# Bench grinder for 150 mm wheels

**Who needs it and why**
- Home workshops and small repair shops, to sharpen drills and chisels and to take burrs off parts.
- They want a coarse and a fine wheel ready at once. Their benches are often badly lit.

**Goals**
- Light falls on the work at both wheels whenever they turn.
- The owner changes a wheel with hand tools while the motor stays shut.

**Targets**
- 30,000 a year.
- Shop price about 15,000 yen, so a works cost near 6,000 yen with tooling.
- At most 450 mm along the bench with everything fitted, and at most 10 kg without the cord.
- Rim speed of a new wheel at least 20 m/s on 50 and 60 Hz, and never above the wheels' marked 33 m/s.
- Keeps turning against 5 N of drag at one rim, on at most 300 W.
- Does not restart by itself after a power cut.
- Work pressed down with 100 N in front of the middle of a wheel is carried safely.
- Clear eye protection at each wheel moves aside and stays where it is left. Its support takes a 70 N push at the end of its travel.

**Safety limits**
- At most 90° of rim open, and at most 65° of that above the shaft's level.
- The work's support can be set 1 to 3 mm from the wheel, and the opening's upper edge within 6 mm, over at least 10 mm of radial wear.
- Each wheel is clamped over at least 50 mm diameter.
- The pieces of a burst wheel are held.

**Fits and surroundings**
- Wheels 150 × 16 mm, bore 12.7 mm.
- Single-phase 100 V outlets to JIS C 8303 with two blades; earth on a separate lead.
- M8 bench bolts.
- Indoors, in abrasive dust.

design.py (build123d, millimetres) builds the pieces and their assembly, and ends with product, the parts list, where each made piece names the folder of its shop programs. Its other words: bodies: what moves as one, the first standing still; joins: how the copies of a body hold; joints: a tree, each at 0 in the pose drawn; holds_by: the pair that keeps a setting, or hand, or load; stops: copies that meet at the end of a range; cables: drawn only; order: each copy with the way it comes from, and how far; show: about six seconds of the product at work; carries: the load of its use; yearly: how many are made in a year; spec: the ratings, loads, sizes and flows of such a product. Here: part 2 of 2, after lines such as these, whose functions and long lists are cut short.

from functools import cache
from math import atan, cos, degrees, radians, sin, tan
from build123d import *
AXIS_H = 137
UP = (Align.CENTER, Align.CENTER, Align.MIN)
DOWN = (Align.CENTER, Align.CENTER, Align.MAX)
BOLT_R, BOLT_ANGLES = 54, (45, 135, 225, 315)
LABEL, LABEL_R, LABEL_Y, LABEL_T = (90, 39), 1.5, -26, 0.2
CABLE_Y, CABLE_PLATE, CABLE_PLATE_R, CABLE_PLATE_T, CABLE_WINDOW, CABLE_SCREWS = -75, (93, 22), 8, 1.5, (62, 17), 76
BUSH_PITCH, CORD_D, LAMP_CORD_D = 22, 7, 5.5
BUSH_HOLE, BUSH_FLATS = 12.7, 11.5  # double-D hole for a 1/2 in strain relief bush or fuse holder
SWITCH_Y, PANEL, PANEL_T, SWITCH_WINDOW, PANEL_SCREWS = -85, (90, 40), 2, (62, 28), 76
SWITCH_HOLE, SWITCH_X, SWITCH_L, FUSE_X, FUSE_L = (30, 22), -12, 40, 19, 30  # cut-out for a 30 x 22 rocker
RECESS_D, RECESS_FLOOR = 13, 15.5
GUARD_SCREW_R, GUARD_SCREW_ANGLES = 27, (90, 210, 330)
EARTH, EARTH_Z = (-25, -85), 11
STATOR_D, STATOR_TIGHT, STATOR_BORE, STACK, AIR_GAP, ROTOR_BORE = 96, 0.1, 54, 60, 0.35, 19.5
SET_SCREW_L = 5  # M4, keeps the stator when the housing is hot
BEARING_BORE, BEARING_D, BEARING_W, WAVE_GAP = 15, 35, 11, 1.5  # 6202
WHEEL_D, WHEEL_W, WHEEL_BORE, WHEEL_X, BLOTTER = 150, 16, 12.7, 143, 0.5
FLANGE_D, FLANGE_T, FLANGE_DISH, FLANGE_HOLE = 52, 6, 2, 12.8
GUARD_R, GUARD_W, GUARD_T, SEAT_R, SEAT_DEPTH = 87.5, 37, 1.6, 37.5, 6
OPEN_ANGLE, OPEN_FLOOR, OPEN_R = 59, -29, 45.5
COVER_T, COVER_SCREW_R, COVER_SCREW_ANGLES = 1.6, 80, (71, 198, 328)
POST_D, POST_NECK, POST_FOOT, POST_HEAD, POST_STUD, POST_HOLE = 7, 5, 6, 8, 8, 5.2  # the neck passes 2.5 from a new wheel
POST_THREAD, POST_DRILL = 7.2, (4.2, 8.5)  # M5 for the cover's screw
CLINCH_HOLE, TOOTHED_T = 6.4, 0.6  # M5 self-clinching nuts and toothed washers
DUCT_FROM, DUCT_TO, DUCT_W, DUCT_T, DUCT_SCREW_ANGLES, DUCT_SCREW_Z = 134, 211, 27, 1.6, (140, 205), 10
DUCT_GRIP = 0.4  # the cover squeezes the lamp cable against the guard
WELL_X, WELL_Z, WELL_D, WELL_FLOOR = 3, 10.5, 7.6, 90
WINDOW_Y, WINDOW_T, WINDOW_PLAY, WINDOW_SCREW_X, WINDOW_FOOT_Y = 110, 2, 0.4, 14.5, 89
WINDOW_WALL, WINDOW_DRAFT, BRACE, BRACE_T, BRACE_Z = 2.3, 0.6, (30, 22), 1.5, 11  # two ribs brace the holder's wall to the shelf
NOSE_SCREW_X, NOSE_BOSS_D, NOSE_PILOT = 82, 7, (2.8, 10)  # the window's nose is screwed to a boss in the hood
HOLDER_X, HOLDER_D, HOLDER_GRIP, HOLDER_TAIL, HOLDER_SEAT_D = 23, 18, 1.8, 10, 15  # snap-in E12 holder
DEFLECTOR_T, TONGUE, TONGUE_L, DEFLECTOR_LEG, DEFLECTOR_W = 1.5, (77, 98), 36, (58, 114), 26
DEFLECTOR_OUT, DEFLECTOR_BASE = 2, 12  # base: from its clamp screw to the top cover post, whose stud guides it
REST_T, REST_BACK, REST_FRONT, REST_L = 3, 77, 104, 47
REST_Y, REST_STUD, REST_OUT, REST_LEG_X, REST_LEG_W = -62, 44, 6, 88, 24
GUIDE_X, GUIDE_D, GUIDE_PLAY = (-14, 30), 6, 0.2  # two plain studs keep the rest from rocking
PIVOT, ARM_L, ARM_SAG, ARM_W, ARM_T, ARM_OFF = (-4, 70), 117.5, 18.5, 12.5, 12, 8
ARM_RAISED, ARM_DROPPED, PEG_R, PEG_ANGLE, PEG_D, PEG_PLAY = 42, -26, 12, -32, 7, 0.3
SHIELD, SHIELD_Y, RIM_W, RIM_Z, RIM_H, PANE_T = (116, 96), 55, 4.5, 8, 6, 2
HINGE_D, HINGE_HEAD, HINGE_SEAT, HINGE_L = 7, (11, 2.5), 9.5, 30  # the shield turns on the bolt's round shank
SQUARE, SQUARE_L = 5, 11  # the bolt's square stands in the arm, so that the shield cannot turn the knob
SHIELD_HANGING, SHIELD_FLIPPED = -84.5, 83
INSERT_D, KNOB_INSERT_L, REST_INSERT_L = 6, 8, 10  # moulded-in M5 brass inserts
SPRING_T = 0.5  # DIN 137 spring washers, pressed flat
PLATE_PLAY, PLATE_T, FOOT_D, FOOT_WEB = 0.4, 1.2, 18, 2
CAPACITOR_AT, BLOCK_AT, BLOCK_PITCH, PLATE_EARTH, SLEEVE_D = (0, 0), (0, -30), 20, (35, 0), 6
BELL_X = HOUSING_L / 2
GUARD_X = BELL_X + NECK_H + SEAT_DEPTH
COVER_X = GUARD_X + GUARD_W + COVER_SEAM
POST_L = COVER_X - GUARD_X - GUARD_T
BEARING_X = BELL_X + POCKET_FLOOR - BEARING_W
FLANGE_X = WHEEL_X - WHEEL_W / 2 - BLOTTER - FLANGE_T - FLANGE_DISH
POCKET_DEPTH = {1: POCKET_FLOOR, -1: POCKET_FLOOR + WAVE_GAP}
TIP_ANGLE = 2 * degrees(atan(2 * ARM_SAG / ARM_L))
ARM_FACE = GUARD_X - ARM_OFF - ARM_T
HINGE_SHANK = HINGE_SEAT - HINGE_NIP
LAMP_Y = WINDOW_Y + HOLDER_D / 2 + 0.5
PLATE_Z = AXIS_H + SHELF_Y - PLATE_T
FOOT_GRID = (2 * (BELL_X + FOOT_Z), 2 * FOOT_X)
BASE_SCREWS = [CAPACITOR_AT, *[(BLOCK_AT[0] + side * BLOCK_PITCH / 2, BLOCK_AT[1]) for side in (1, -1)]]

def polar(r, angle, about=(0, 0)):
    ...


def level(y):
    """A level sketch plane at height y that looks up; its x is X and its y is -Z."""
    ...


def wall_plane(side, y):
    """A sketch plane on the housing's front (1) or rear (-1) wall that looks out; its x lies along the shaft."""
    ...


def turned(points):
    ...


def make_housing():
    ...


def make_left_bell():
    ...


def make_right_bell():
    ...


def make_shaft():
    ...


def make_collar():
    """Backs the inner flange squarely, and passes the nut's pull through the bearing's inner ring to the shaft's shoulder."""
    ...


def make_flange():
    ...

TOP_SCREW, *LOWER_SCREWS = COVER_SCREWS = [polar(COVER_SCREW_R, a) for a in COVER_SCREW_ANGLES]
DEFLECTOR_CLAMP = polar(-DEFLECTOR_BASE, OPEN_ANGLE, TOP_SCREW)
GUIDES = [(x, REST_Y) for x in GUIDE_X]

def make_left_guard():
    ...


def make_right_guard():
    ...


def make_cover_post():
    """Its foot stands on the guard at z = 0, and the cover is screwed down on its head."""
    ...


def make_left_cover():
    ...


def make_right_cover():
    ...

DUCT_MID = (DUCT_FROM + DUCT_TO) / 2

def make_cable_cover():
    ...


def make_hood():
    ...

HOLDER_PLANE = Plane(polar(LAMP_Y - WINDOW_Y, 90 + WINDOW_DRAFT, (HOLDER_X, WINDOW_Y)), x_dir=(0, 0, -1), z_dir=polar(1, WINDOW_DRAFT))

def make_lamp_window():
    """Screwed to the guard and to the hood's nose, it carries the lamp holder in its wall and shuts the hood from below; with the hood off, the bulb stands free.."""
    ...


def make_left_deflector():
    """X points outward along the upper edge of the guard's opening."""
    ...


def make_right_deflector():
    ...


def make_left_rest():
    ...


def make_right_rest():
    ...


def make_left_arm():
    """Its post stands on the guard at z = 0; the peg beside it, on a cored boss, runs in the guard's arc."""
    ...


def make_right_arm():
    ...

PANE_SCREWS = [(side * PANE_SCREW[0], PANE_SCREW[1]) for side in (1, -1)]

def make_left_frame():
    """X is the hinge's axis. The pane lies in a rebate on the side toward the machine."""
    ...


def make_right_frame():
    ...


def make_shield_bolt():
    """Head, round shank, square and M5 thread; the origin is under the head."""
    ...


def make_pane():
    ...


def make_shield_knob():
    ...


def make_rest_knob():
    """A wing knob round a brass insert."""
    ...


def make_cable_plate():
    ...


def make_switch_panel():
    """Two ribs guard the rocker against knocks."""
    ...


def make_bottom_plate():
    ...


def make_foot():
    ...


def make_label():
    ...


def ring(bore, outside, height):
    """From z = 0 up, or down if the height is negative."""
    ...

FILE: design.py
@cache
def pan_screw(d, length):
    head, high = {3: (5.6, 2.4), 3.5: (6.6, 2.9), 4: (8, 3.1), 5: (9.5, 3.7)}[d]
    point = (0.1 * d, 0.8 * d) if d == 3.5 else (0.38 * d, 0.12 * d)
    with BuildPart() as p:
        Cylinder(head / 2, high, align=UP)
        fillet(p.edges().sort_by(Axis.Z)[-1], 0.55 * high)
        add(turned([(0, 0), (0, -length), (point[0], -length), (d / 2, point[1] - length), (d / 2, 0)]))
        with Locations((0, 0, high)):
            for turn in (0, 90):
                Box(0.55 * head, 0.12 * head, 0.55 * high, (0, 0, turn), DOWN, Mode.SUBTRACT)
    return p.part


def hexagon(flats, height):
    with BuildPart() as p:
        with BuildSketch():
            RegularPolygon(flats / 2, 6, major_radius=False)
        extrude(amount=height)
        edge = flats / 16
        add(turned([(0, 0), (flats / 2, 0), (0.6 * flats, 1.25 * edge), (0.6 * flats, height - 1.25 * edge), (flats / 2, height), (0, height)]), mode=Mode.INTERSECT)
    return p.part


def nut(d):
    return hexagon(*{3: (5.5, 2.4), 4: (7, 3.2), 5: (8, 4.7), 12: (18, 10.8)}[d]) - Cylinder(d / 2, 30)


def lock_nut(d):
    collar, high = {3: (5.2, 4), 5: (7.5, 6.2)}[d]
    return nut(d) + ring(d, collar, high)


def clinch_nut(d):
    shank, body, high = {5: (CLINCH_HOLE, 8.7, 2), 6: (8.7, 11, 4)}[d]
    return ring(d, body, high) + ring(d, shank, -0.9)


def hex_bolt(d, length):
    with BuildPart() as p:
        add(hexagon(*{5: (8, 3.5), 6: (10, 4)}[d]))
        Cylinder(d / 2, length, align=DOWN)
    return p.part


def make_stator():
    """Laminations with an end winding on each side."""
    bore, outside, half = STATOR_BORE / 2, (STATOR_D + STATOR_TIGHT) / 2, STACK / 2
    end = [(outside, half), (40, half), (42, half + 5), (42, half + 15), (39, half + 19), (bore + 5, half + 19), (bore + 2, half + 15), (bore + 2, half), (bore, half)]
    return turned(end + [(r, -z) for r, z in end[::-1]])


def make_rotor():
    bore, outside, half = ROTOR_BORE / 2, STATOR_BORE / 2 - AIR_GAP, STACK / 2
    end = [(outside, half), (outside - 1, half), (outside - 2, half + 7), (16, half + 7), (15, half), (bore, half)]
    return turned(end + [(r, -z) for r, z in end[::-1]])


def make_wave_washer():
    """Three waves, drawn 0.2 into the bearing that it presses."""
    t, rise = 0.4, WAVE_GAP + 0.2 - 0.4
    rims = [Edge.make_spline([Vector(*polar(r, a), rise * (1 + cos(radians(3 * a))) / 2) for a in range(0, 360, 10)], periodic=True) for r in (14.3, 17.2)]
    return Solid.extrude(Face.make_surface_from_curves(*rims), (0, 0, t))


def make_wheel():
    """With a paper blotter on each side."""
    side = [(WHEEL_D / 2, WHEEL_W / 2), (FLANGE_D / 2 + 2, WHEEL_W / 2), (FLANGE_D / 2 + 2, WHEEL_W / 2 + BLOTTER), (WHEEL_BORE / 2, WHEEL_W / 2 + BLOTTER)]
    return turned(side + [(r, -z) for r, z in side[::-1]])


def snap_body(t, length):
    """Fills a double-D hole in a plate t thick that lies under z = 0, and snaps behind it."""
    r = BUSH_HOLE / 2
    with BuildPart() as p:
        add(turned([(0, -length), (r - 0.5, -length), (r - 0.5, -t - 3.9), (r + 0.4, -t - 0.5), (r + 0.4, -t), (r, -t), (r, 0), (0, 0)]))
        Box(2 * BUSH_HOLE, BUSH_FLATS, length, align=DOWN, mode=Mode.INTERSECT)
    return p.part


def make_bush(cord):
    """Strain relief bush that grips its cord as it snaps into the plate."""
    head = turned([(0, 0), (8, 0), (8, 5), (7, 7), (cord / 2 + 1.5, 8), (0, 8)])
    return snap_body(CABLE_PLATE_T, CABLE_PLATE_T + 4) + head - Cylinder(cord / 2, 30)


def make_fuse_holder():
    """The cap on the outside holds the fuse."""
    with BuildPart() as p:
        add(snap_body(PANEL_T, FUSE_L))
        add(turned([(0, 0), (7.5, 0), (7.5, 2), (6, 2), (6, 8), (0, 8)]))
        with Locations((0, 0, -FUSE_L)), GridLocations(7, 0, 2, 1):
            Box(0.8, 4.8, 7, align=DOWN)
    return p.part


def make_holder():
    """Its tail snaps into a double-D hole, which keeps it from turning with the bulb."""
    return snap_body(HOLDER_GRIP, HOLDER_TAIL) + turned([(0, 0), (HOLDER_D / 2, 0), (HOLDER_D / 2, 14), (6, 14), (6, 2), (0, 2)])


def make_bulb():
    with BuildPart() as p:
        add(turned([(0, 0), (6, 0), (6, 14), (8, 19), (8, 50), (0, 50)]))
        fillet(p.edges().filter_by(GeomType.CIRCLE).sort_by(Axis.Z)[-1], 7)
    return p.part


def make_switch():
    w, h = SWITCH_HOLE[0] - 0.2, SWITCH_HOLE[1] - 0.2
    with BuildPart() as p:
        Box(w, h, SWITCH_L, align=DOWN)
        Box(w + 4, h + 4, 2, align=UP)
        with Locations((0, 0, -SWITCH_L)), GridLocations(20, 11, 2, 2):
            Box(0.8, 6.3, 8, align=DOWN)
        with BuildSketch(Plane.XZ):
            Polygon((-w / 2, -PANEL_T - 6), (w / 2, -PANEL_T - 6), (w / 2 + 0.7, -PANEL_T), (-w / 2 - 0.7, -PANEL_T), align=None)
        extrude(amount=8, both=True)
        Box(27.4, 16.4, 14, mode=Mode.SUBTRACT)
        Cylinder(1.05, 19.4, rotation=(90, 0, 0), mode=Mode.SUBTRACT)
    return p.part


def make_rocker():
    with BuildPart() as p:
        with BuildSketch(Plane.XZ):
            Polygon((-12, -3), (12, -3), (12, 6.5), (0, 4), (-12, 3), align=None)
        extrude(amount=8, both=True)
        Cylinder(1, 19, rotation=(90, 0, 0))
    return p.part


def make_capacitor():
    """Box type with a fixing ear, whose hole is the origin, and two tabs on top."""
    with BuildPart() as p:
        Box(12, 10, 2.5, align=UP)
        Cylinder(1.7, 5, mode=Mode.SUBTRACT)
        with Locations((-35, 0, 0)):
            Box(58, 30, 42, align=UP)
            with Locations((0, 0, 42)), GridLocations(30, 0, 2, 1):
                Box(0.8, 4.8, 7, align=UP)
    return p.part


def make_terminal_block():
    with BuildPart() as p:
        Box(2 * BLOCK_PITCH + 10, 22, 4, align=UP)
        with GridLocations(BLOCK_PITCH, 0, 3, 1):
            Box(10, 22, 16, align=UP)
        with GridLocations(BLOCK_PITCH, 0, 2, 1):
            Cylinder(1.7, 10, mode=Mode.SUBTRACT)
    return p.part


def make_ring_terminal():
    with BuildPart() as p:
        Cylinder(4, 0.8, align=UP)
        with Locations((8, 0, 0)):
            Box(10, 3.5, 0.8, align=UP)
        with Locations((10.5, 0, 0)):
            Box(6, 3.5, 3.5, align=UP)
        Cylinder(2.15, 2, mode=Mode.SUBTRACT)
    return p.part


def make_plug():
    """Two blades of JIS C 8303, 12.7 apart, point along +X; the cord enters at the origin."""
    with BuildPart() as p:
        for x, w, h in ((0, 10, 10), (12, 12, 11), (20, 16, 14), (30, 23, 16), (40, 24, 16)):
            with BuildSketch(Plane.YZ.offset(x)):
                RectangleRounded(w, h, 4)
        loft(ruled=True)
        with BuildSketch(Plane.YZ.offset(40)):
            RectangleRounded(27, 18, 3)
        extrude(amount=3)
        with Locations((51, 0, 0)), GridLocations(0, 12.7, 1, 2):
            Box(16, 1.5, 6.3)
    return p.part


def make_earth_clip():
    with BuildPart() as p:
        for x, w, h in ((0, 4, 4), (8, 11, 10), (16, 10, 9), (27, 6, 5)):
            with BuildSketch(Plane.YZ.offset(x)):
                Ellipse(w / 2, h / 2)
        loft(ruled=True)
        with Locations((29, 0, 0)):
            Box(8, 3, 2.5)
    return p.part


# Places

def across(x, place=(0, 0), turn=0):
    """On the shaft's line at x, moved forward and up by place; Z points along +x."""
    return Pos(x, place[0], AXIS_H + place[1]) * Location(Plane.YZ) * Rot(0, 0, turn)


def outward(side, x, place=(0, 0), turn=0):
    """The same on the left (1) or right (-1) side, with Z pointing away from the middle."""
    return across(side * x, place, turn) * Rot(0 if side > 0 else 180, 0, 0)


def inward(side, x, place=(0, 0), turn=0):
    return outward(side, x, place, turn) * Rot(180, 0, 0)


def point(x, place):
    return [x, place[0], AXIS_H + place[1]]


SIDES = (1, -1)
ARM_POSE = {1: ARM_DROPPED, -1: ARM_RAISED}
SHIELD_POSE = {1: SHIELD_FLIPPED, -1: SHIELD_HANGING}
TIP = {side: polar(ARM_L, ARM_POSE[side], PIVOT) for side in SIDES}
SHIELD_AT = {side: Pos(point(side * WHEEL_X, TIP[side])) * Rot(SHIELD_POSE[side], 0, 0) for side in SIDES}
REAR, FRONT = across(0) * Location(wall_plane(-1, CABLE_Y)), across(0) * Location(wall_plane(1, SWITCH_Y))
SWITCH_AT, FUSE_AT = [FRONT * Pos(x, 0, PANEL_T) for x in (SWITCH_X, FUSE_X)]
EARTHS = [inward(1, BELL_X + EARTH_Z, EARTH), Pos(*PLATE_EARTH, PLATE_Z + PLATE_T) * Rot(0, 0, 90)]
FEET = [Pos(x * FOOT_GRID[0] / 2, y * FOOT_GRID[1] / 2) for x in SIDES for y in SIDES]
PLUG_AT, CLIP_AT = Pos(-101, -117, 9) * Rot(0, 0, 45), Pos(-87, -244, 5) * Rot(0, 0, -32)
FLIP = Rot(180, 0, 0)

if __name__ == "__main__":
    flange, hood, pane, foot, wheel = make_flange(), make_hood(), make_pane(), make_foot(), make_wheel()
    inner_ring, outer_ring = ring(BEARING_BORE, 21.4, BEARING_W), ring(21.9, BEARING_D, BEARING_W)
    bearings = [across(BEARING_X), across(-BEARING_X - BEARING_W)]
    washer4, washer5, washer6, spring5 = ring(4.3, 9, 0.8), ring(5.3, 10, 1), ring(6.4, 12, 1.6), ring(5.3, 10, SPRING_T)
    post, post_nut, toothed5 = make_cover_post(), nut(5) + ring(5, 7, 5.1), ring(5.3, 10, TOOTHED_T)
    cover_screws = [outward(side, COVER_X + COVER_T, place) for side in SIDES for place in COVER_SCREWS]
    rest_knobs = [inward(side, GUARD_X - REST_T - 1 - SPRING_T, (REST_STUD, REST_Y), 90) for side in SIDES]
    shield_knobs = [inward(side, ARM_FACE - SPRING_T, TIP[side]) for side in SIDES]
    guard_screws = [outward(side, GUARD_X - SEAT_DEPTH + GUARD_T, polar(GUARD_SCREW_R, a)) for side in SIDES for a in GUARD_SCREW_ANGLES]
    pane_insert, knob_insert, rest_insert = ring(3, 4, -4), ring(5, INSERT_D, -KNOB_INSERT_L), ring(5, INSERT_D, -REST_INSERT_L)
    assembly = Compound(children=[
        across(0) * make_housing(),  # Housing-1
        across(0) * make_stator(),  # Stator-1
        Pos(0, 0, AXIS_H - (STATOR_D + STATOR_TIGHT) / 2 - SET_SCREW_L) * FLIP * Cylinder(2, SET_SCREW_L, align=DOWN),  # Stator set screw-1
        across(0) * make_shaft(),  # Shaft-1

        across(0) * make_rotor(),  # Rotor-1
        *[place * inner_ring for place in bearings],  # Bearing inner ring
        *[place * outer_ring for place in bearings],  # Bearing outer ring
        across(-BELL_X - POCKET_DEPTH[-1]) * make_wave_washer(),  # Wave washer-1
        across(BELL_X) * make_left_bell(),  # Left end bell-1
        across(-BELL_X) * make_right_bell(),  # Right end bell-1
        *[outward(1, BELL_X + RECESS_FLOOR, polar(BOLT_R, a)) * pan_screw(5, 140) for a in BOLT_ANGLES],  # Through bolt
        *[outward(-1, BELL_X + RECESS_FLOOR, polar(BOLT_R, a)) * lock_nut(5) for a in BOLT_ANGLES],  # Through bolt nut
        *[place * Pos(0, 0, 0.5) * make_ring_terminal() for place in EARTHS],  # Earth terminal
        *[place * ring(4.3, 8, 0.5) for place in EARTHS],  # Toothed washer
        EARTHS[0] * Pos(0, 0, 1.3) * pan_screw(4, 8),  # Earth screw-1
        Pos(*PLATE_EARTH, PLATE_Z) * FLIP * pan_screw(4, 8),  # Earth screw-2
        EARTHS[1] * Pos(0, 0, 1.3) * nut(4),  # Earth nut-1
        across(0) * Location(wall_plane(-1, LABEL_Y)) * make_label(),  # Rating label-1
        REAR * make_cable_plate(),  # Cable plate-1
        REAR * Pos(0, 0, CABLE_PLATE_T) * make_bush(CORD_D),  # Cord grommet-1
        *[REAR * Pos(side * BUSH_PITCH, 0, CABLE_PLATE_T) * make_bush(LAMP_CORD_D) for side in SIDES],  # Lamp cable grommet
        *[REAR * Pos(side * CABLE_SCREWS / 2, 0, CABLE_PLATE_T) * pan_screw(4, 8) for side in SIDES],  # Cable plate screw
        FRONT * make_switch_panel(),  # Switch panel-1
        SWITCH_AT * make_switch(),  # Switch-1
        SWITCH_AT * make_rocker(),  # Switch rocker-1
        FUSE_AT * make_fuse_holder(),  # Fuse holder-1
        *[FRONT * Pos(side * PANEL_SCREWS / 2, 0, PANEL_T) * pan_screw(4, 8) for side in SIDES],  # Panel screw
        Pos(0, 0, PLATE_Z) * make_bottom_plate(),  # Bottom plate-1
        Pos(*CAPACITOR_AT, PLATE_Z + PLATE_T) * make_capacitor(),  # Capacitor-1
        Pos(*BLOCK_AT, PLATE_Z + PLATE_T) * make_terminal_block(),  # Terminal block-1
        *[Pos(*place, PLATE_Z) * FLIP * pan_screw(3, 10) for place in BASE_SCREWS],  # Base screw
        *[Pos(*place, PLATE_Z + PLATE_T + high) * lock_nut(3) for place, high in zip(BASE_SCREWS, (2.5, 4, 4))],  # Base nut

        *[place * foot for place in FEET],  # Foot
        *[place * Pos(0, 0, PLATE_Z) * ring(4.3, SLEEVE_D, -FOOT_WEB) for place in FEET],  # Foot sleeve
        *[place * Pos(0, 0, PLATE_Z - FOOT_WEB) * FLIP * washer4 for place in FEET],  # Foot washer
        *[place * Pos(0, 0, PLATE_Z - FOOT_WEB - 0.8) * FLIP * pan_screw(4, 12) for place in FEET],  # Foot screw
        across(GUARD_X) * make_left_guard(),  # Left guard-1
        across(-GUARD_X) * make_right_guard(),  # Right guard-1
        *[place * toothed5 for place in guard_screws],  # Guard washer
        *[place * Pos(0, 0, TOOTHED_T) * pan_screw(5, 10) for place in guard_screws],  # Guard screw
        *[outward(side, BEARING_X + BEARING_W) * make_collar() for side in SIDES],  # Flange collar
        *[inward(side, FLANGE_X + FLANGE_T + FLANGE_DISH) * flange for side in SIDES],  # Inner flange
        across(WHEEL_X) * wheel,  # Coarse wheel-1
        across(-WHEEL_X) * wheel,  # Fine wheel-1
        *[outward(side, WHEEL_X + WHEEL_W / 2 + BLOTTER) * flange for side in SIDES],  # Outer flange
        outward(1, 2 * WHEEL_X - FLANGE_X) * nut(12),  # Left wheel nut-1
        outward(-1, 2 * WHEEL_X - FLANGE_X) * nut(12),  # Right wheel nut-1
        across(COVER_X) * make_left_cover(),  # Left cover-1
        across(-COVER_X) * make_right_cover(),  # Right cover-1
        *[place * toothed5 for place in cover_screws],  # Cover washer
        *[place * Pos(0, 0, TOOTHED_T) * pan_screw(5, 8) for place in cover_screws],  # Cover screw
        *[inward(side, GUARD_X, place) * post_nut for side in SIDES for place in LOWER_SCREWS],  # Cover nut
        *[outward(side, GUARD_X + GUARD_T, place) * post for side in SIDES for place in COVER_SCREWS],  # Cover post
        across(GUARD_X, turn=OPEN_ANGLE) * make_left_deflector(),  # Left deflector-1
        across(-GUARD_X, turn=OPEN_ANGLE) * make_right_deflector(),  # Right deflector-1
        *[outward(side, GUARD_X + GUARD_T, DEFLECTOR_CLAMP) * clinch_nut(5) for side in SIDES],  # Deflector nut
        *[inward(side, GUARD_X - DEFLECTOR_T, DEFLECTOR_CLAMP) * washer5 for side in SIDES],  # Deflector washer
        *[inward(side, GUARD_X - DEFLECTOR_T - 1, DEFLECTOR_CLAMP) * hex_bolt(5, 8) for side in SIDES],  # Deflector screw
        across(GUARD_X) * make_left_rest(),  # Left tool rest-1
        across(-GUARD_X) * make_right_rest(),  # Right tool rest-1
        *[inward(side, GUARD_X + GUARD_T, (REST_STUD, REST_Y)) * Cylinder(2.5, 15, align=UP) for side in SIDES],  # Rest stud
        *[inward(side, GUARD_X + GUARD_T, place) * Cylinder(GUIDE_D / 2, 6, align=UP) for side in SIDES for place in GUIDES],  # Guide stud
        *[inward(side, GUARD_X - REST_T, (REST_STUD, REST_Y)) * washer5 for side in SIDES],  # Rest washer
        *[place * FLIP * spring5 for place in rest_knobs],  # Rest spring washer
        *[place * make_rest_knob() for place in rest_knobs],  # Rest knob
        *[place * FLIP * rest_insert for place in rest_knobs],  # Rest knob insert
        *[across(side * WHEEL_X) * hood for side in SIDES],  # Lamp hood
        *[across(side * WHEEL_X) * Location(level(WELL_FLOOR)) * Pos(WELL_X, z * WELL_Z) * pan_screw(3.5, 9.5) for side in SIDES for z in SIDES],  # Hood screw
        *[across(side * WHEEL_X) * Location(HOLDER_PLANE) * make_holder() for side in SIDES],  # Lamp holder
        *[across(side * WHEEL_X) * Location(HOLDER_PLANE) * Pos(0, 0, 2) * make_bulb() for side in SIDES],  # Bulb
        *[across(side * WHEEL_X) * make_lamp_window() for side in SIDES],  # Lamp window
        *[across(side * WHEEL_X) * Location(level(WINDOW_FOOT_Y)) * Pos(WINDOW_SCREW_X, 0) * pan_screw(3.5, 9.5) for side in SIDES],  # Window screw
        *[across(side * WHEEL_X) * Location(level(WINDOW_Y - WINDOW_T)) * Pos(NOSE_SCREW_X, 0) * FLIP * pan_screw(3.5, 9.5) for side in SIDES],  # Window nose screw
        *[across(side * WHEEL_X, turn=DUCT_MID) * make_cable_cover() for side in SIDES],  # Cable cover
        *[across(side * WHEEL_X + z * DUCT_SCREW_Z, polar(GUARD_R + DUCT_T, a), a) * Rot(0, 90, 0) * pan_screw(3.5, 6.5) for side in SIDES for a in DUCT_SCREW_ANGLES for z in SIDES],  # Cable cover screw
        *[outward(side, GUARD_X + GUARD_T, PIVOT) * clinch_nut(6) for side in SIDES],  # Arm nut
        across(GUARD_X, PIVOT, ARM_DROPPED) * make_left_arm(),  # Left shield arm-1
        across(-GUARD_X, PIVOT, ARM_RAISED) * make_right_arm(),  # Right shield arm-1
        *[inward(side, ARM_FACE, PIVOT) * washer6 for side in SIDES],  # Arm washer
        *[inward(side, ARM_FACE - 1.6, PIVOT) * ring(6.4, 12, SPRING_T) for side in SIDES],  # Arm spring washer
        *[inward(side, ARM_FACE - 1.6 - SPRING_T, PIVOT) * hex_bolt(6, 30) for side in SIDES],  # Arm bolt
        SHIELD_AT[1] * make_left_frame(),  # Left shield frame-1
        SHIELD_AT[-1] * make_right_frame(),  # Right shield frame-1
        *[SHIELD_AT[side] * Pos(0, 0, RIM_Z) * pane for side in SIDES],  # Shield pane
        *[SHIELD_AT[side] * Pos(*place, RIM_Z + PANE_T) * FLIP * pane_insert for side in SIDES for place in PANE_SCREWS],  # Pane insert
        *[SHIELD_AT[side] * Pos(*place, RIM_Z) * FLIP * pan_screw(3, 6) for side in SIDES for place in PANE_SCREWS],  # Pane screw
        *[outward(side, GUARD_X - ARM_OFF + HINGE_SEAT, TIP[side], ARM_POSE[side] + TIP_ANGLE) * make_shield_bolt() for side in SIDES],  # Shield bolt
        *[place * FLIP * spring5 for place in shield_knobs],  # Shield spring washer
        *[place * make_shield_knob() for place in shield_knobs],  # Shield knob
        *[place * FLIP * knob_insert for place in shield_knobs],  # Shield knob insert
        PLUG_AT * make_plug(),  # Plug-1
        CLIP_AT * make_earth_clip(),  # Earth clip-1
    ])

TEAL, BLACK = "#22606b", "#2c2d31"
SWITCH, SWITCH_ON = "rocker switch with no-volt release, 2 poles, 100 V coil, 10 A, snap-in 30 x 22", 16


def made(folder, material, finish):
    return {"folder": folder, "material": material, "finish": finish}


def bought(name, finish=None, **more):
    return {"bought": name, **({"finish": finish} if finish else {}), **more}


def thread(male, d, pitch, z0, z1):
    return [{"male": male, "d": d, "pitch": pitch, "from": [0, 0, z0], "to": [0, 0, z1]}]


def copies(name, *numbers):
    return [f"{name}-{n}" for n in numbers]


def put(names, way=None, travel=0):
    return {"put": names.split(", ") if isinstance(names, str) else names, **({"from": list(way), "travel": travel} if way else {})}


def group(name, way, travel, *steps):
    return [{"group": name, "steps": list(steps)}, put(f"@{name}", way, travel)]


def cable(d, colour, points):
    ways = [(Vector(b) - Vector(a)).normalized() for a, b in zip(points[:1] + points, points[1:] + points[-1:])]
    return {"d": d, "finish": f"{colour} plastic", "through": [["frame", list(p), list(way)] for p, way in zip(points, ways)]}


HANDS = [(1, 1, "Left", "left"), (-1, 2, "Right", "right")]
X, Y, Z = Vector(1, 0, 0), Vector(0, 1, 0), Vector(0, 0, 1)
SHIELD_SWING = {1: [-172, 4.5], -1: [0, 246]}
SHIELD_CLEAR = {1: -70, -1: 150}
SLACK = 180  # half a turn frees a knob


def side_steps(side, n, Hand, hand):
    """Guard, lamp, wheel and shield of one side."""
    out, pair, trio, back = X * side, (2 * n - 1, 2 * n), (3 * n - 2, 3 * n - 1, 3 * n), Vector(0, *polar(1, DUCT_MID))
    under, lamp = Vector(0, *polar(1, SHIELD_POSE[side] - 90)), Vector(0, *polar(1, WINDOW_DRAFT))

    def knob(kind):  # it comes from the mould with its insert in it
        return [put(f"{kind} spring washer-{n}", -out, 20),
                *group(f"{hand} {kind.lower()} knob", -out, 20, put(f"{kind} knob insert-{n}"), put(f"{kind} knob-{n}", -out, 15))]

    return [
        *group(f"{hand} guard", out, 80, put(f"{Hand} guard-1"), put(copies("Cover post", *trio), out, 50), put(copies("Cover nut", *pair), -out, 15),
               put([f"Arm nut-{n}", f"Deflector nut-{n}", f"Rest stud-{n}", *copies("Guide stud", *pair)], out, 45),
               put(f"{Hand} deflector-1", -out, 45), put(f"Deflector washer-{n}", -out, 10), put(f"Deflector screw-{n}", -out, 15),
               put(f"{Hand} shield arm-1", -out, 20), put(f"Arm washer-{n}", -out, 10), put(f"Arm spring washer-{n}", -out, 10), put(f"Arm bolt-{n}", -out, 40),
               put(f"{Hand} tool rest-1", -out, 50), put(f"Rest washer-{n}", -out, 20), *knob("Rest")),
        put(copies("Guard washer", *trio), out, 60), put(copies("Guard screw", *trio), out, 60),
        put(f"Lamp window-{n}", Z, 20), put(f"Window screw-{n}", Z, 70), put(f"Lamp holder-{n}", lamp, 85), put(f"Bulb-{n}", lamp, 70),
        put(f"Lamp hood-{n}", Z, 70), put(copies("Hood screw", *pair), Z, 70), put(f"Window nose screw-{n}", -Z, 20),
        put(f"Cable cover-{n}", back, 30),
        *[put(copies("Cable cover screw", 4 * n - 3 + 2 * k, 4 * n - 2 + 2 * k), (0, *polar(1, a)), 20) for k, a in enumerate(DUCT_SCREW_ANGLES)],
        put(f"Flange collar-{n}", out, 65), put(f"Inner flange-{n}", out, 50), put("Coarse wheel-1" if side > 0 else "Fine wheel-1", out, 50),
        put(f"Outer flange-{n}", out, 30), put(f"{Hand} wheel nut-1", out, 20), put(f"{Hand} cover-1", out, 30),
        put(copies("Cover washer", *trio), out, 15), put(copies("Cover screw", *trio), out, 15),
        *group(f"{hand} shield", Y, 60, put(f"{Hand} shield frame-1"),
               put(copies("Pane insert", *pair), under, 10), put(f"Shield pane-{n}", under, 20), put(copies("Pane screw", *pair), under, 10)),
        put(f"Shield bolt-{n}", out, 35), *knob("Shield")]


def side_joints(side, n, Hand, hand):
    def lock(name, on, place, turns, **more):
        return {"name": f"{hand} {name} lock", "type": "screw", "on": on, "moves": f"{hand} {name} lock", "at": point(side * GUARD_X, place), "axis": [-side, 0, 0],
                "pitch": 0.8, "range": [0, 360 * turns], "comes_out": True, **more}

    # Rest and deflector go on inward by WEAR as the wheel shrinks; their ranges end at the new wheel
    return [
        lock("rest", "frame", (REST_STUD, REST_Y), 12),
        {"name": f"{hand} rest", "type": "slide", "on": "frame", "moves": f"{hand} rest", "at": point(side * GUARD_X, (REST_STUD, REST_Y)), "axis": [0, 1, 0],
         "range": [WHEEL_D / 2 - REST_BACK, REST_OUT], "after": {f"{hand} rest lock": SLACK}, "holds_by": [f"{Hand} tool rest-1", f"{Hand} guard-1"]},
        lock("deflector", "frame", DEFLECTOR_CLAMP, 6, after={f"{hand} shield": SHIELD_CLEAR[side], f"{hand} arm": ARM_DROPPED - ARM_POSE[side]}),
        {"name": f"{hand} deflector", "type": "slide", "on": "frame", "moves": f"{hand} deflector", "at": point(side * GUARD_X, TOP_SCREW),
         "axis": [0, *polar(1, OPEN_ANGLE)], "range": [WHEEL_D / 2 - TONGUE[0], DEFLECTOR_OUT], "after": {f"{hand} deflector lock": SLACK},
         "holds_by": [f"{Hand} deflector-1", f"{Hand} guard-1"]},
        {"name": f"{hand} arm", "type": "hinge", "on": "frame", "moves": f"{hand} arm", "at": point(side * GUARD_X, PIVOT), "axis": [1, 0, 0],
         "range": [ARM_DROPPED - ARM_POSE[side], ARM_RAISED - ARM_POSE[side]], "after": {f"{hand} shield": SHIELD_CLEAR[side]},
         "holds_by": [f"{Hand} shield arm-1", f"{Hand} guard-1"]},
        {"name": f"{hand} shield", "type": "hinge", "on": f"{hand} arm", "moves": f"{hand} shield", "at": point(side * (GUARD_X - ARM_OFF), TIP[side]), "axis": [1, 0, 0],
         "range": SHIELD_SWING[side], "after": {f"{hand} shield lock": SLACK}, "holds_by": [f"{Hand} shield frame-1", f"{Hand} shield arm-1"]},
        {"name": f"{hand} shield bolt", "type": "slide", "on": f"{hand} arm", "moves": f"{hand} shield bolt", "at": point(side * ARM_FACE, TIP[side]), "axis": [side, 0, 0],
         "range": [0, 0.8 * SLACK / 360], "after": {f"{hand} shield lock": SLACK}},
        lock("shield", f"{hand} shield bolt", TIP[side], 10)]


# Wiring: the live core goes through the fuse, both cores through the switch to the motor; the lamps join the feed at the switch's inlet tabs
CABLE_Z, BLOCK_TOP = AXIS_H + CABLE_Y, PLATE_Z + PLATE_T + 16
LIVE, NEUTRAL, GROUND = [(BLOCK_AT[0] + k * BLOCK_PITCH, BLOCK_AT[1], BLOCK_TOP) for k in (-1, 0, 1)]
LIVE_IN, LIVE_OUT, NEUTRAL_IN, NEUTRAL_OUT = [tuple((SWITCH_AT * Pos(x, y, -SWITCH_L - 8)).position) for x in (10, -10) for y in (5.5, -5.5)]
FUSE_IN, FUSE_OUT = [tuple((FUSE_AT * Pos(x, 0, -FUSE_L - 7)).position) for x in (3.5, -3.5)]
BELL_EARTH_TAG, PLATE_EARTH_TAG = [tuple((place * Pos(13.5, 0, 2.5)).position) for place in EARTHS]
CAPACITOR_A, CAPACITOR_B = [(CAPACITOR_AT[0] + x, CAPACITOR_AT[1], PLATE_Z + PLATE_T + 49) for x in (-50, -20)]
CORD_END = (0, -55, CABLE_Z)
COIL_AT, COIL_TURNS, TIE_AT, TIE_R = (-70, -178), [(60, 3.6), (53, 3.6), (53, 10.6), (57, 16.8), (61, 10.6)], (57, 11), 10.5
COIL = [(*polar(r, 60 + 45 * k, COIL_AT), z) for r, z in COIL_TURNS for k in range(8)]
LAMP_LOOP = {1: [(134, -78, 74), (113, -91, 68), (88, -99, 66), (56, -98, 66), (30, -90, 64)], -1: [(-122, -78, 77), (-82, -87, 76), (-52, -97, 68), (-35, -98, 63), (-24, -89, 62)]}


def above(place, height):
    return place[0], place[1], place[2] + height


def motor_lead(y, end):
    return [(STACK / 2 + 17, y, AXIS_H - 40), (BELL_X + 4, y, AXIS_H - 47), (BELL_X + 4, y, AXIS_H - 62), (25, y - 18, CABLE_Z + 4), above(end, 15), end]

def lamp_cables(side):
    x, inside = side * WHEEL_X, (side * BUSH_PITCH, -55, CABLE_Z)
    fork = point(x, (-12, LAMP_Y - 2))
    duct = [point(x, polar(GUARD_R + (LAMP_CORD_D - DUCT_GRIP) / 2, DUCT_FROM + (DUCT_TO - DUCT_FROM) * k / 6)) for k in range(7)]
    sheath = [fork, point(x, (-38, 100)), point(x, (-53, 80)), *duct, *LAMP_LOOP[side], (inside[0], -78, CABLE_Z), (inside[0], -68, CABLE_Z), inside]
    return [cable(LAMP_CORD_D, "black", sheath),
            *[cable(2, colour, [fork, point(x + dx / 2, (WELL_X, LAMP_Y)), point(x + dx, (HOLDER_X - HOLDER_TAIL, LAMP_Y))]) for colour, dx in (("brown", 3), ("blue", -3))],
            *[cable(2, colour, [inside, (end[0] + 3 * side, -15, CABLE_Z + 12), (end[0] + 3 * side, 10, CABLE_Z + 2), end])
              for colour, end in (("brown", LIVE_IN), ("blue", NEUTRAL_IN))]]


def twist_tie(angle, tail):
    loop = [polar(TIE_R, 90 + 60 * k, TIE_AT) for k in range(7)]
    return cable(1.2, "grey", [*[(*polar(r, angle + k / 3, COIL_AT), z) for k, (r, z) in enumerate(loop)], tail])


CABLES = [
    cable(CORD_D, "black", [tuple(PLUG_AT.position), (-112, -130, 11), *COIL[2:], (0, -150, 14), (4, -124, 24), (7, -106, 46), (3, -92, 60), (0, -78, CABLE_Z), (0, -68, CABLE_Z), CORD_END]),
    cable(2.4, "brown", [CORD_END, (-20, -20, CABLE_Z + 4), (-28, 16, CABLE_Z), FUSE_IN]),
    cable(2.4, "brown", [FUSE_OUT, (-13, 18, CABLE_Z - 4), (-3, 14, CABLE_Z), LIVE_IN]),
    cable(2.4, "blue", [CORD_END, (14, -20, CABLE_Z + 4), (22, 10, CABLE_Z), NEUTRAL_IN]),
    cable(2.4, "brown", [LIVE_OUT, (2, 8, 47), (0, -14, 48), (-10, -25, 46), above(LIVE, 15), LIVE]),
    cable(2.4, "blue", [NEUTRAL_OUT, (23, 8, 48), (21, -14, 44), above(NEUTRAL, 12), NEUTRAL]),
    cable(2.4, "green", [CORD_END, (14, -42, CABLE_Z - 6), above(GROUND, 15), GROUND]),
    cable(2.4, "green", [BELL_EARTH_TAG, (56, 2, 50), (40, -15, 46), above(GROUND, 15), GROUND]),
    cable(2.4, "green", [PLATE_EARTH_TAG, (36, 22, 20), (36, 0, 38), above(GROUND, 12), GROUND]),
    cable(2, "brown", motor_lead(0, LIVE)),
    cable(2, "blue", motor_lead(-5, NEUTRAL)),
    cable(2, "red", motor_lead(5, CAPACITOR_A)),
    cable(2, "brown", [CAPACITOR_B, (-20, -8, 66), (-20, -24, 58), above(LIVE, 15), LIVE]),
    *lamp_cables(1), *lamp_cables(-1),
    twist_tie(115, (-100, -126, 52)), twist_tie(252, (-66, -222, 16)), twist_tie(345, (-25, -160, 26)),
    cable(2.4, "green", [tuple(PLUG_AT.position), (-121, -140, 15), (-135, -175, 15), (-128, -205, 16), (-105, -232, 9), tuple(CLIP_AT.position)])]


product = {
    "name": "Bench grinder, 150 mm, with lamps",
    "yearly": 30000,
    "pieces": {
        "Housing": made("housing", "aluminium A380", f"{TEAL} paint"),
        **{f"{hand} {name}": made(f"{hand} {name}".lower().replace(" ", "_"), material, finish) for hand in ("Left", "Right") for name, material, finish in [
            ("end bell", "aluminium A380", f"{TEAL} paint"),
            ("guard", "steel DC01", f"{BLACK} paint"),
            ("cover", "steel DC01", f"{BLACK} paint"),
            ("deflector", "steel DC01", f"{BLACK} paint"),
            ("tool rest", "mild steel S235", "blackened steel"),
            ("shield arm", "PA6-GF30", f"{BLACK} plastic"),
            ("shield frame", "PA6-GF30", f"{BLACK} plastic")]},
        "Shaft": made("shaft", "steel C45", "steel"),
        "Inner flange": made("flange", "mild steel S235", "zinc steel"),
        "Outer flange": made("flange", "mild steel S235", "zinc steel"),
        "Flange collar": made("flange_collar", "mild steel S235", "blackened steel"),

        "Cover post": {**made("cover_post", "cold-heading steel C10C", f"{BLACK} paint"),
                       "threads": thread(True, 5, 0.8, -0.8, -POST_STUD) + thread(False, 5, 0.8, POST_L, POST_L - POST_THREAD)},
        "Lamp hood": made("lamp_hood", "PA6-GF30 V0", f"{BLACK} plastic"),
        "Lamp window": made("lamp_window", "PC V0", "clear"),
        "Cable cover": made("cable_cover", "PA6-GF30 V0", f"{BLACK} plastic"),
        "Shield pane": made("shield_pane", "PC", "clear"),
        "Shield bolt": {**made("shield_bolt", "cold-heading steel C10C", "blackened steel"), "threads": thread(True, 5, 0.8, -HINGE_SHANK - SQUARE_L - 1, -HINGE_L)},
        "Shield knob": made("shield_knob", "PA6-GF30", "#2f7f96 plastic"),
        "Rest knob": made("rest_knob", "PA6-GF30", "#2f7f96 plastic"),
        "Cable plate": made("cable_plate", "steel DC01", f"{BLACK} paint"),
        "Switch panel": made("switch_panel", "PC-ABS V0", f"{BLACK} plastic"),
        "Bottom plate": made("bottom_plate", "aluminium 5052", "#b8bbbd steel"),  # left bare; the finish only gives its look
        "Foot": made("foot", "rubber NBR", "black rubber"),
        "Rating label": made("rating_label", "PET", "black plastic"),
        "Stator": bought("wound stator 96 x 54 x 60 of a 2-pole capacitor motor, 100 V 250 W, with thermal fuse", "steel", material="steel", grams=2400),
        "Stator set screw": bought("ISO4026 M4x5"),  # cup point, set with thread lock
        "Rotor": bought("die-cast cage rotor 53.3 x 60", "steel", material="steel", grams=800),
        "Bearing inner ring": bought("sealed ball bearing 6202-2RS", "steel", material="bearing steel 100Cr6"),
        "Bearing outer ring": bought("sealed ball bearing 6202-2RS", "steel", material="bearing steel 100Cr6"),
        "Wave washer": bought("wave washer for a 6202 bearing, 3 mm free height", "blackened steel", material="spring steel", flexible=True),
        "Coarse wheel": bought("vitrified grinding wheel 150 x 16 x 12.7, aluminium oxide, 36 grit, 33 m/s, with blotters", "#c8875f stone", material="ceramic", grams=620),
        "Fine wheel": bought("vitrified grinding wheel 150 x 16 x 12.7, silicon carbide, 60 grit, 33 m/s, with blotters", "#6f827f stone", material="ceramic", grams=600),
        "Left wheel nut": bought("ISO4032 M12 LH"),
        "Right wheel nut": bought("ISO4032 M12"),
        "Through bolt": bought("motor through bolt M5 x 140, cross-recessed pan head", "blackened steel", material="steel", threads=thread(True, 5, 0.8, -115, -140)),
        "Through bolt nut": bought("ISO7040 M5"),
        "Earth terminal": bought("crimp ring terminal M4", "brass", material="brass"),
        "Toothed washer": bought("toothed lock washer DIN 6798 M4", "zinc steel", material="steel"),
        "Earth screw": bought("ISO7045 M4x8"),
        "Earth nut": bought("ISO4032 M4"),
        "Cord grommet": bought("strain relief grommet with cord clamp, for 7 mm cord", "black plastic", material="PA6"),
        "Lamp cable grommet": bought("strain relief grommet with cord clamp, for 5.5 mm cord", "black plastic", material="PA6"),
        "Cable plate screw": bought("ISO7045 M4x8", "blackened steel"),
        "Panel screw": bought("ISO7045 M4x8", "blackened steel"),
        "Switch": bought(SWITCH, "black plastic", material="PA6", grams=42),
        "Switch rocker": bought(SWITCH, "red plastic", material="PA6", grams=3),
        "Fuse holder": bought("snap-in fuse holder with fuse 5 x 20, T 5 A 250 V", "black plastic", material="PA6", grams=8),
        "Capacitor": bought("motor run capacitor 30 uF 250 V", "black plastic", material="PP", grams=85),
        "Terminal block": bought("terminal block, 3 ways, 250 V 16 A", "white plastic", material="PA6", grams=25),
        "Base screw": bought("ISO7045 M3x10"),
        "Base nut": bought("ISO10511 M3"),
        "Foot sleeve": bought("spacer sleeve 6 x 4.3 x 2", "zinc steel", material="steel"),
        "Foot washer": bought("ISO7089 M4"),
        "Foot screw": bought("ISO7045 M4x12"),
        "Guard washer": bought("toothed lock washer DIN 6798 M5", "zinc steel", material="steel"),  # bites through the coat and earths the guard
        "Guard screw": bought("ISO7045 M5x10"),
        "Cover washer": bought("toothed lock washer DIN 6798 M5", "blackened steel", material="steel"),
        "Cover screw": bought("ISO7045 M5x8", "blackened steel"),  # at 2 Nm, it clamps the cover on its post
        "Cover nut": bought("all-metal lock nut ISO 7042 M5", "blackened steel", material="steel", threads=thread(False, 5, 0.8, 0, 5.1)),
        "Deflector nut": bought("CLINCH M5"),
        "Deflector washer": bought("ISO7089 M5", "blackened steel"),
        "Deflector screw": bought("ISO4017 M5x8", "blackened steel"),
        "Rest stud": bought("STUD M5x15"),
        "Guide stud": bought("self-clinching stud 6 x 6, unthreaded", "zinc steel", material="steel"),
        "Rest washer": bought("ISO7089 M5"),
        "Rest spring washer": bought("DIN137 M5"),
        "Rest knob insert": bought("INSERT M5x10"),  # both knobs' inserts are of the knurled mould-in kind
        "Hood screw": bought("TAPPING 3.5x9.5", "blackened steel"),
        "Lamp holder": bought("snap-in lamp holder E12 with leads, 125 V 75 W", "black plastic", material="PA6", grams=9, threads=thread(False, 12, 2.54, 2, 14)),
        "Bulb": bought("LED bulb T16 x 50, E12, 100 V 1.5 W, 120 lm", "clear", material="PC", grams=8, threads=thread(True, 12, 2.54, 0, 14)),
        "Window screw": bought("TAPPING 3.5x9.5", "blackened steel"),
        "Window nose screw": bought("TAPPING 3.5x9.5", "blackened steel"),
        "Cable cover screw": bought("TAPPING 3.5x6.5", "#8a8060 steel"),
        "Arm nut": bought("CLINCH M6"),
        "Arm washer": bought("ISO7089 M6", "blackened steel"),
        "Arm spring washer": bought("DIN137 M6", "blackened steel"),
        "Arm bolt": bought("self-locking hexagon bolt M6 x 30 with nylon patch, DIN 267-28", "blackened steel", material="steel", threads=thread(True, 6, 1, 0, -30)),
        "Pane insert": bought("INSERT M3x4"),
        "Pane screw": bought("ISO7045 M3x6", "blackened steel"),
        "Shield spring washer": bought("DIN137 M5", "blackened steel"),
        "Shield knob insert": bought("INSERT M5x8"),
        "Plug": bought("mains plug with two blades, 125 V 7 A, moulded on its cord", "black plastic", material="PVC", grams=25),
        "Earth clip": bought("insulated alligator clip for the earth lead", "#1f8078 plastic", material="PVC", grams=4),
    },
    "bodies": {
        "frame": ["Housing-1"],
        "spindle": ["Shaft-1", "Rotor-1", "Coarse wheel-1", "Fine wheel-1", "Left wheel nut-1", "Right wheel nut-1", *copies("Flange collar", 1, 2),
                    *copies("Bearing inner ring", 1, 2), *copies("Inner flange", 1, 2), *copies("Outer flange", 1, 2)],
        "rocker": ["Switch rocker-1"],
        **{name: members for side, n, Hand, hand in HANDS for name, members in [
            (f"{hand} rest", [f"{Hand} tool rest-1"]),
            (f"{hand} rest lock", [f"Rest knob-{n}", f"Rest knob insert-{n}"]),
            (f"{hand} deflector", [f"{Hand} deflector-1"]),
            (f"{hand} deflector lock", [f"Deflector screw-{n}"]),
            (f"{hand} arm", [f"{Hand} shield arm-1", f"Shield spring washer-{n}"]),
            (f"{hand} shield bolt", [f"Shield bolt-{n}"]),
            (f"{hand} shield lock", [f"Shield knob-{n}", f"Shield knob insert-{n}"]),
            (f"{hand} shield", [f"{Hand} shield frame-1", f"Shield pane-{n}", *copies("Pane insert", 2 * n - 1, 2 * n), *copies("Pane screw", 2 * n - 1, 2 * n)])]},
    },
    # Of the press joins, stator and rotor are shrunk in with heat, studs and nuts clinch themselves, and pane inserts are melted in
    "joins": [
        ["Stator-1", "Housing-1", "press"], ["Rotor-1", "Shaft-1", "press"], ["Rating label-1", "Housing-1", "glue"],
        ["Cord grommet-1", "Cable plate-1", "snap"], ["Switch-1", "Switch panel-1", "snap"], ["Fuse holder-1", "Switch panel-1", "snap"],
        *[join for side, n, Hand, hand in HANDS for join in [
            [f"Bearing inner ring-{n}", "Shaft-1", "press"], [f"Lamp cable grommet-{n}", "Cable plate-1", "snap"],
            [f"Lamp holder-{n}", f"Lamp window-{n}", "snap"],
            *[[f"{name}-{n}", f"{Hand} guard-1", "press"] for name in ("Arm nut", "Deflector nut", "Rest stud")],
            *[[stud, f"{Hand} guard-1", "press"] for stud in copies("Guide stud", 2 * n - 1, 2 * n)],
            # The deflector slides where the top post's nut would be, so its foot is projection welded; the projection is left off
            [f"Cover post-{3 * n - 2}", f"{Hand} guard-1", "weld"],
            *[[f"{name}-{n}", f"{name} insert-{n}", "overmould"] for name in ("Rest knob", "Shield knob")],
            *[[insert, f"{Hand} shield frame-1", "press"] for insert in copies("Pane insert", 2 * n - 1, 2 * n)]]],
    ],
    "joints": [{"name": "spindle", "type": "hinge", "on": "frame", "moves": "spindle", "at": [0, 0, AXIS_H], "axis": [-1, 0, 0]},
               {"name": "rocker", "type": "hinge", "on": "frame", "moves": "rocker", "at": list(SWITCH_AT.position), "axis": [0, 0, 1], "range": [0, SWITCH_ON],
                "holds_by": ["Switch rocker-1", "Switch-1"]},
               *[joint for hand in HANDS for joint in side_joints(*hand)]],
    "stops": [
        {"joint": "right shield", "at": 0, "between": ["Right shield frame-1", "Right shield arm-1"]},
        *[stop for side, n, Hand, hand in HANDS for stop in [
            {"joint": f"{hand} rest", "at": REST_OUT, "between": [f"{Hand} tool rest-1", f"Guide stud-{2 * n - 1}"]},
            {"joint": f"{hand} deflector", "at": DEFLECTOR_OUT, "between": [f"{Hand} deflector-1", f"Deflector screw-{n}"]},
            *[{"joint": f"{hand} arm", "at": end - ARM_POSE[side], "between": [f"{Hand} shield arm-1", f"{Hand} guard-1"]} for end in (ARM_DROPPED, ARM_RAISED)]]]],
    "cables": CABLES,
    "order": [
        put("Housing-1"), put("Stator-1", X, 110), put("Stator set screw-1", -Z, 90),
        *group("rotor", X, 240, put("Shaft-1"), put("Rotor-1", X, 220),
               *[put(f"Bearing inner ring-{n}, Bearing outer ring-{n}", X * side, 80) for side, n, Hand, hand in HANDS]),
        *group("left bell", X, 130, put("Left end bell-1"), put("Toothed washer-1", -X, 20), put("Earth terminal-1", -X, 20), put("Earth screw-1", -X, 25)),
        *group("right bell", -X, 130, put("Right end bell-1"), put("Wave washer-1", X, 75)),
        put(copies("Through bolt", 1, 2, 3, 4), X, 200), put(copies("Through bolt nut", 1, 2, 3, 4), -X, 60),
        put("Cable plate-1", -Y, 10), put(copies("Cable plate screw", 1, 2), -Y, 15), put("Cord grommet-1, Lamp cable grommet-1, Lamp cable grommet-2", -Y, 15),
        put("Switch panel-1", Y, 10), put(copies("Panel screw", 1, 2), Y, 15), put("Switch-1, Switch rocker-1", Y, 55), put("Fuse holder-1", Y, 55),
        *group("base", -Z, 60, put("Bottom plate-1"), put("Capacitor-1, Terminal block-1", Z, 10), put(copies("Base screw", 1, 2, 3), -Z, 15), put(copies("Base nut", 1, 2, 3), Z, 40),
               put("Earth screw-2", -Z, 15), put("Toothed washer-2", Z, 15), put("Earth terminal-2", Z, 15), put("Earth nut-1", Z, 15)),
        *[put(copies(name, 1, 2, 3, 4), -Z, 20) for name in ("Foot", "Foot sleeve", "Foot washer", "Foot screw")],
        *[step for hand in HANDS for step in side_steps(*hand)],
        put("Rating label-1", -Y, 10), put("Plug-1, Earth clip-1", Z, 30)],
    "show": [
        {"light": True, "seconds": 0.2},
        {"move": {"left shield lock": SLACK, "right shield lock": SLACK}, "seconds": 0.3},
        {"move": {"left shield": SHIELD_CLEAR[1]}, "seconds": 0.6},
        {"move": {"left arm": ARM_RAISED - ARM_DROPPED}, "seconds": 0.7},
        {"move": {"left shield": SHIELD_SWING[1][0], "right shield": 30}, "seconds": 0.7},
        {"move": {"left shield lock": 0, "right shield lock": 0}, "seconds": 0.3},
        {"move": {"rocker": SWITCH_ON}, "seconds": 0.2},
        {"move": {"spindle": 2880}, "seconds": 3.4, "steady": True}],
    "carries": [{"on": ["Left tool rest-1"], "newtons": 50}],
    "spec": {"volts": 100, "watts": 250, "size": [None, None, 286], "grams": 10100,
             "loads": [{"on": "Left tool rest-1", "newtons": 100, "way": [0, 0, -1], "at": point(WHEEL_X, ((REST_BACK + REST_FRONT) / 2, 0))},
                       {"joint": "right arm", "newtons": 70}]},
}
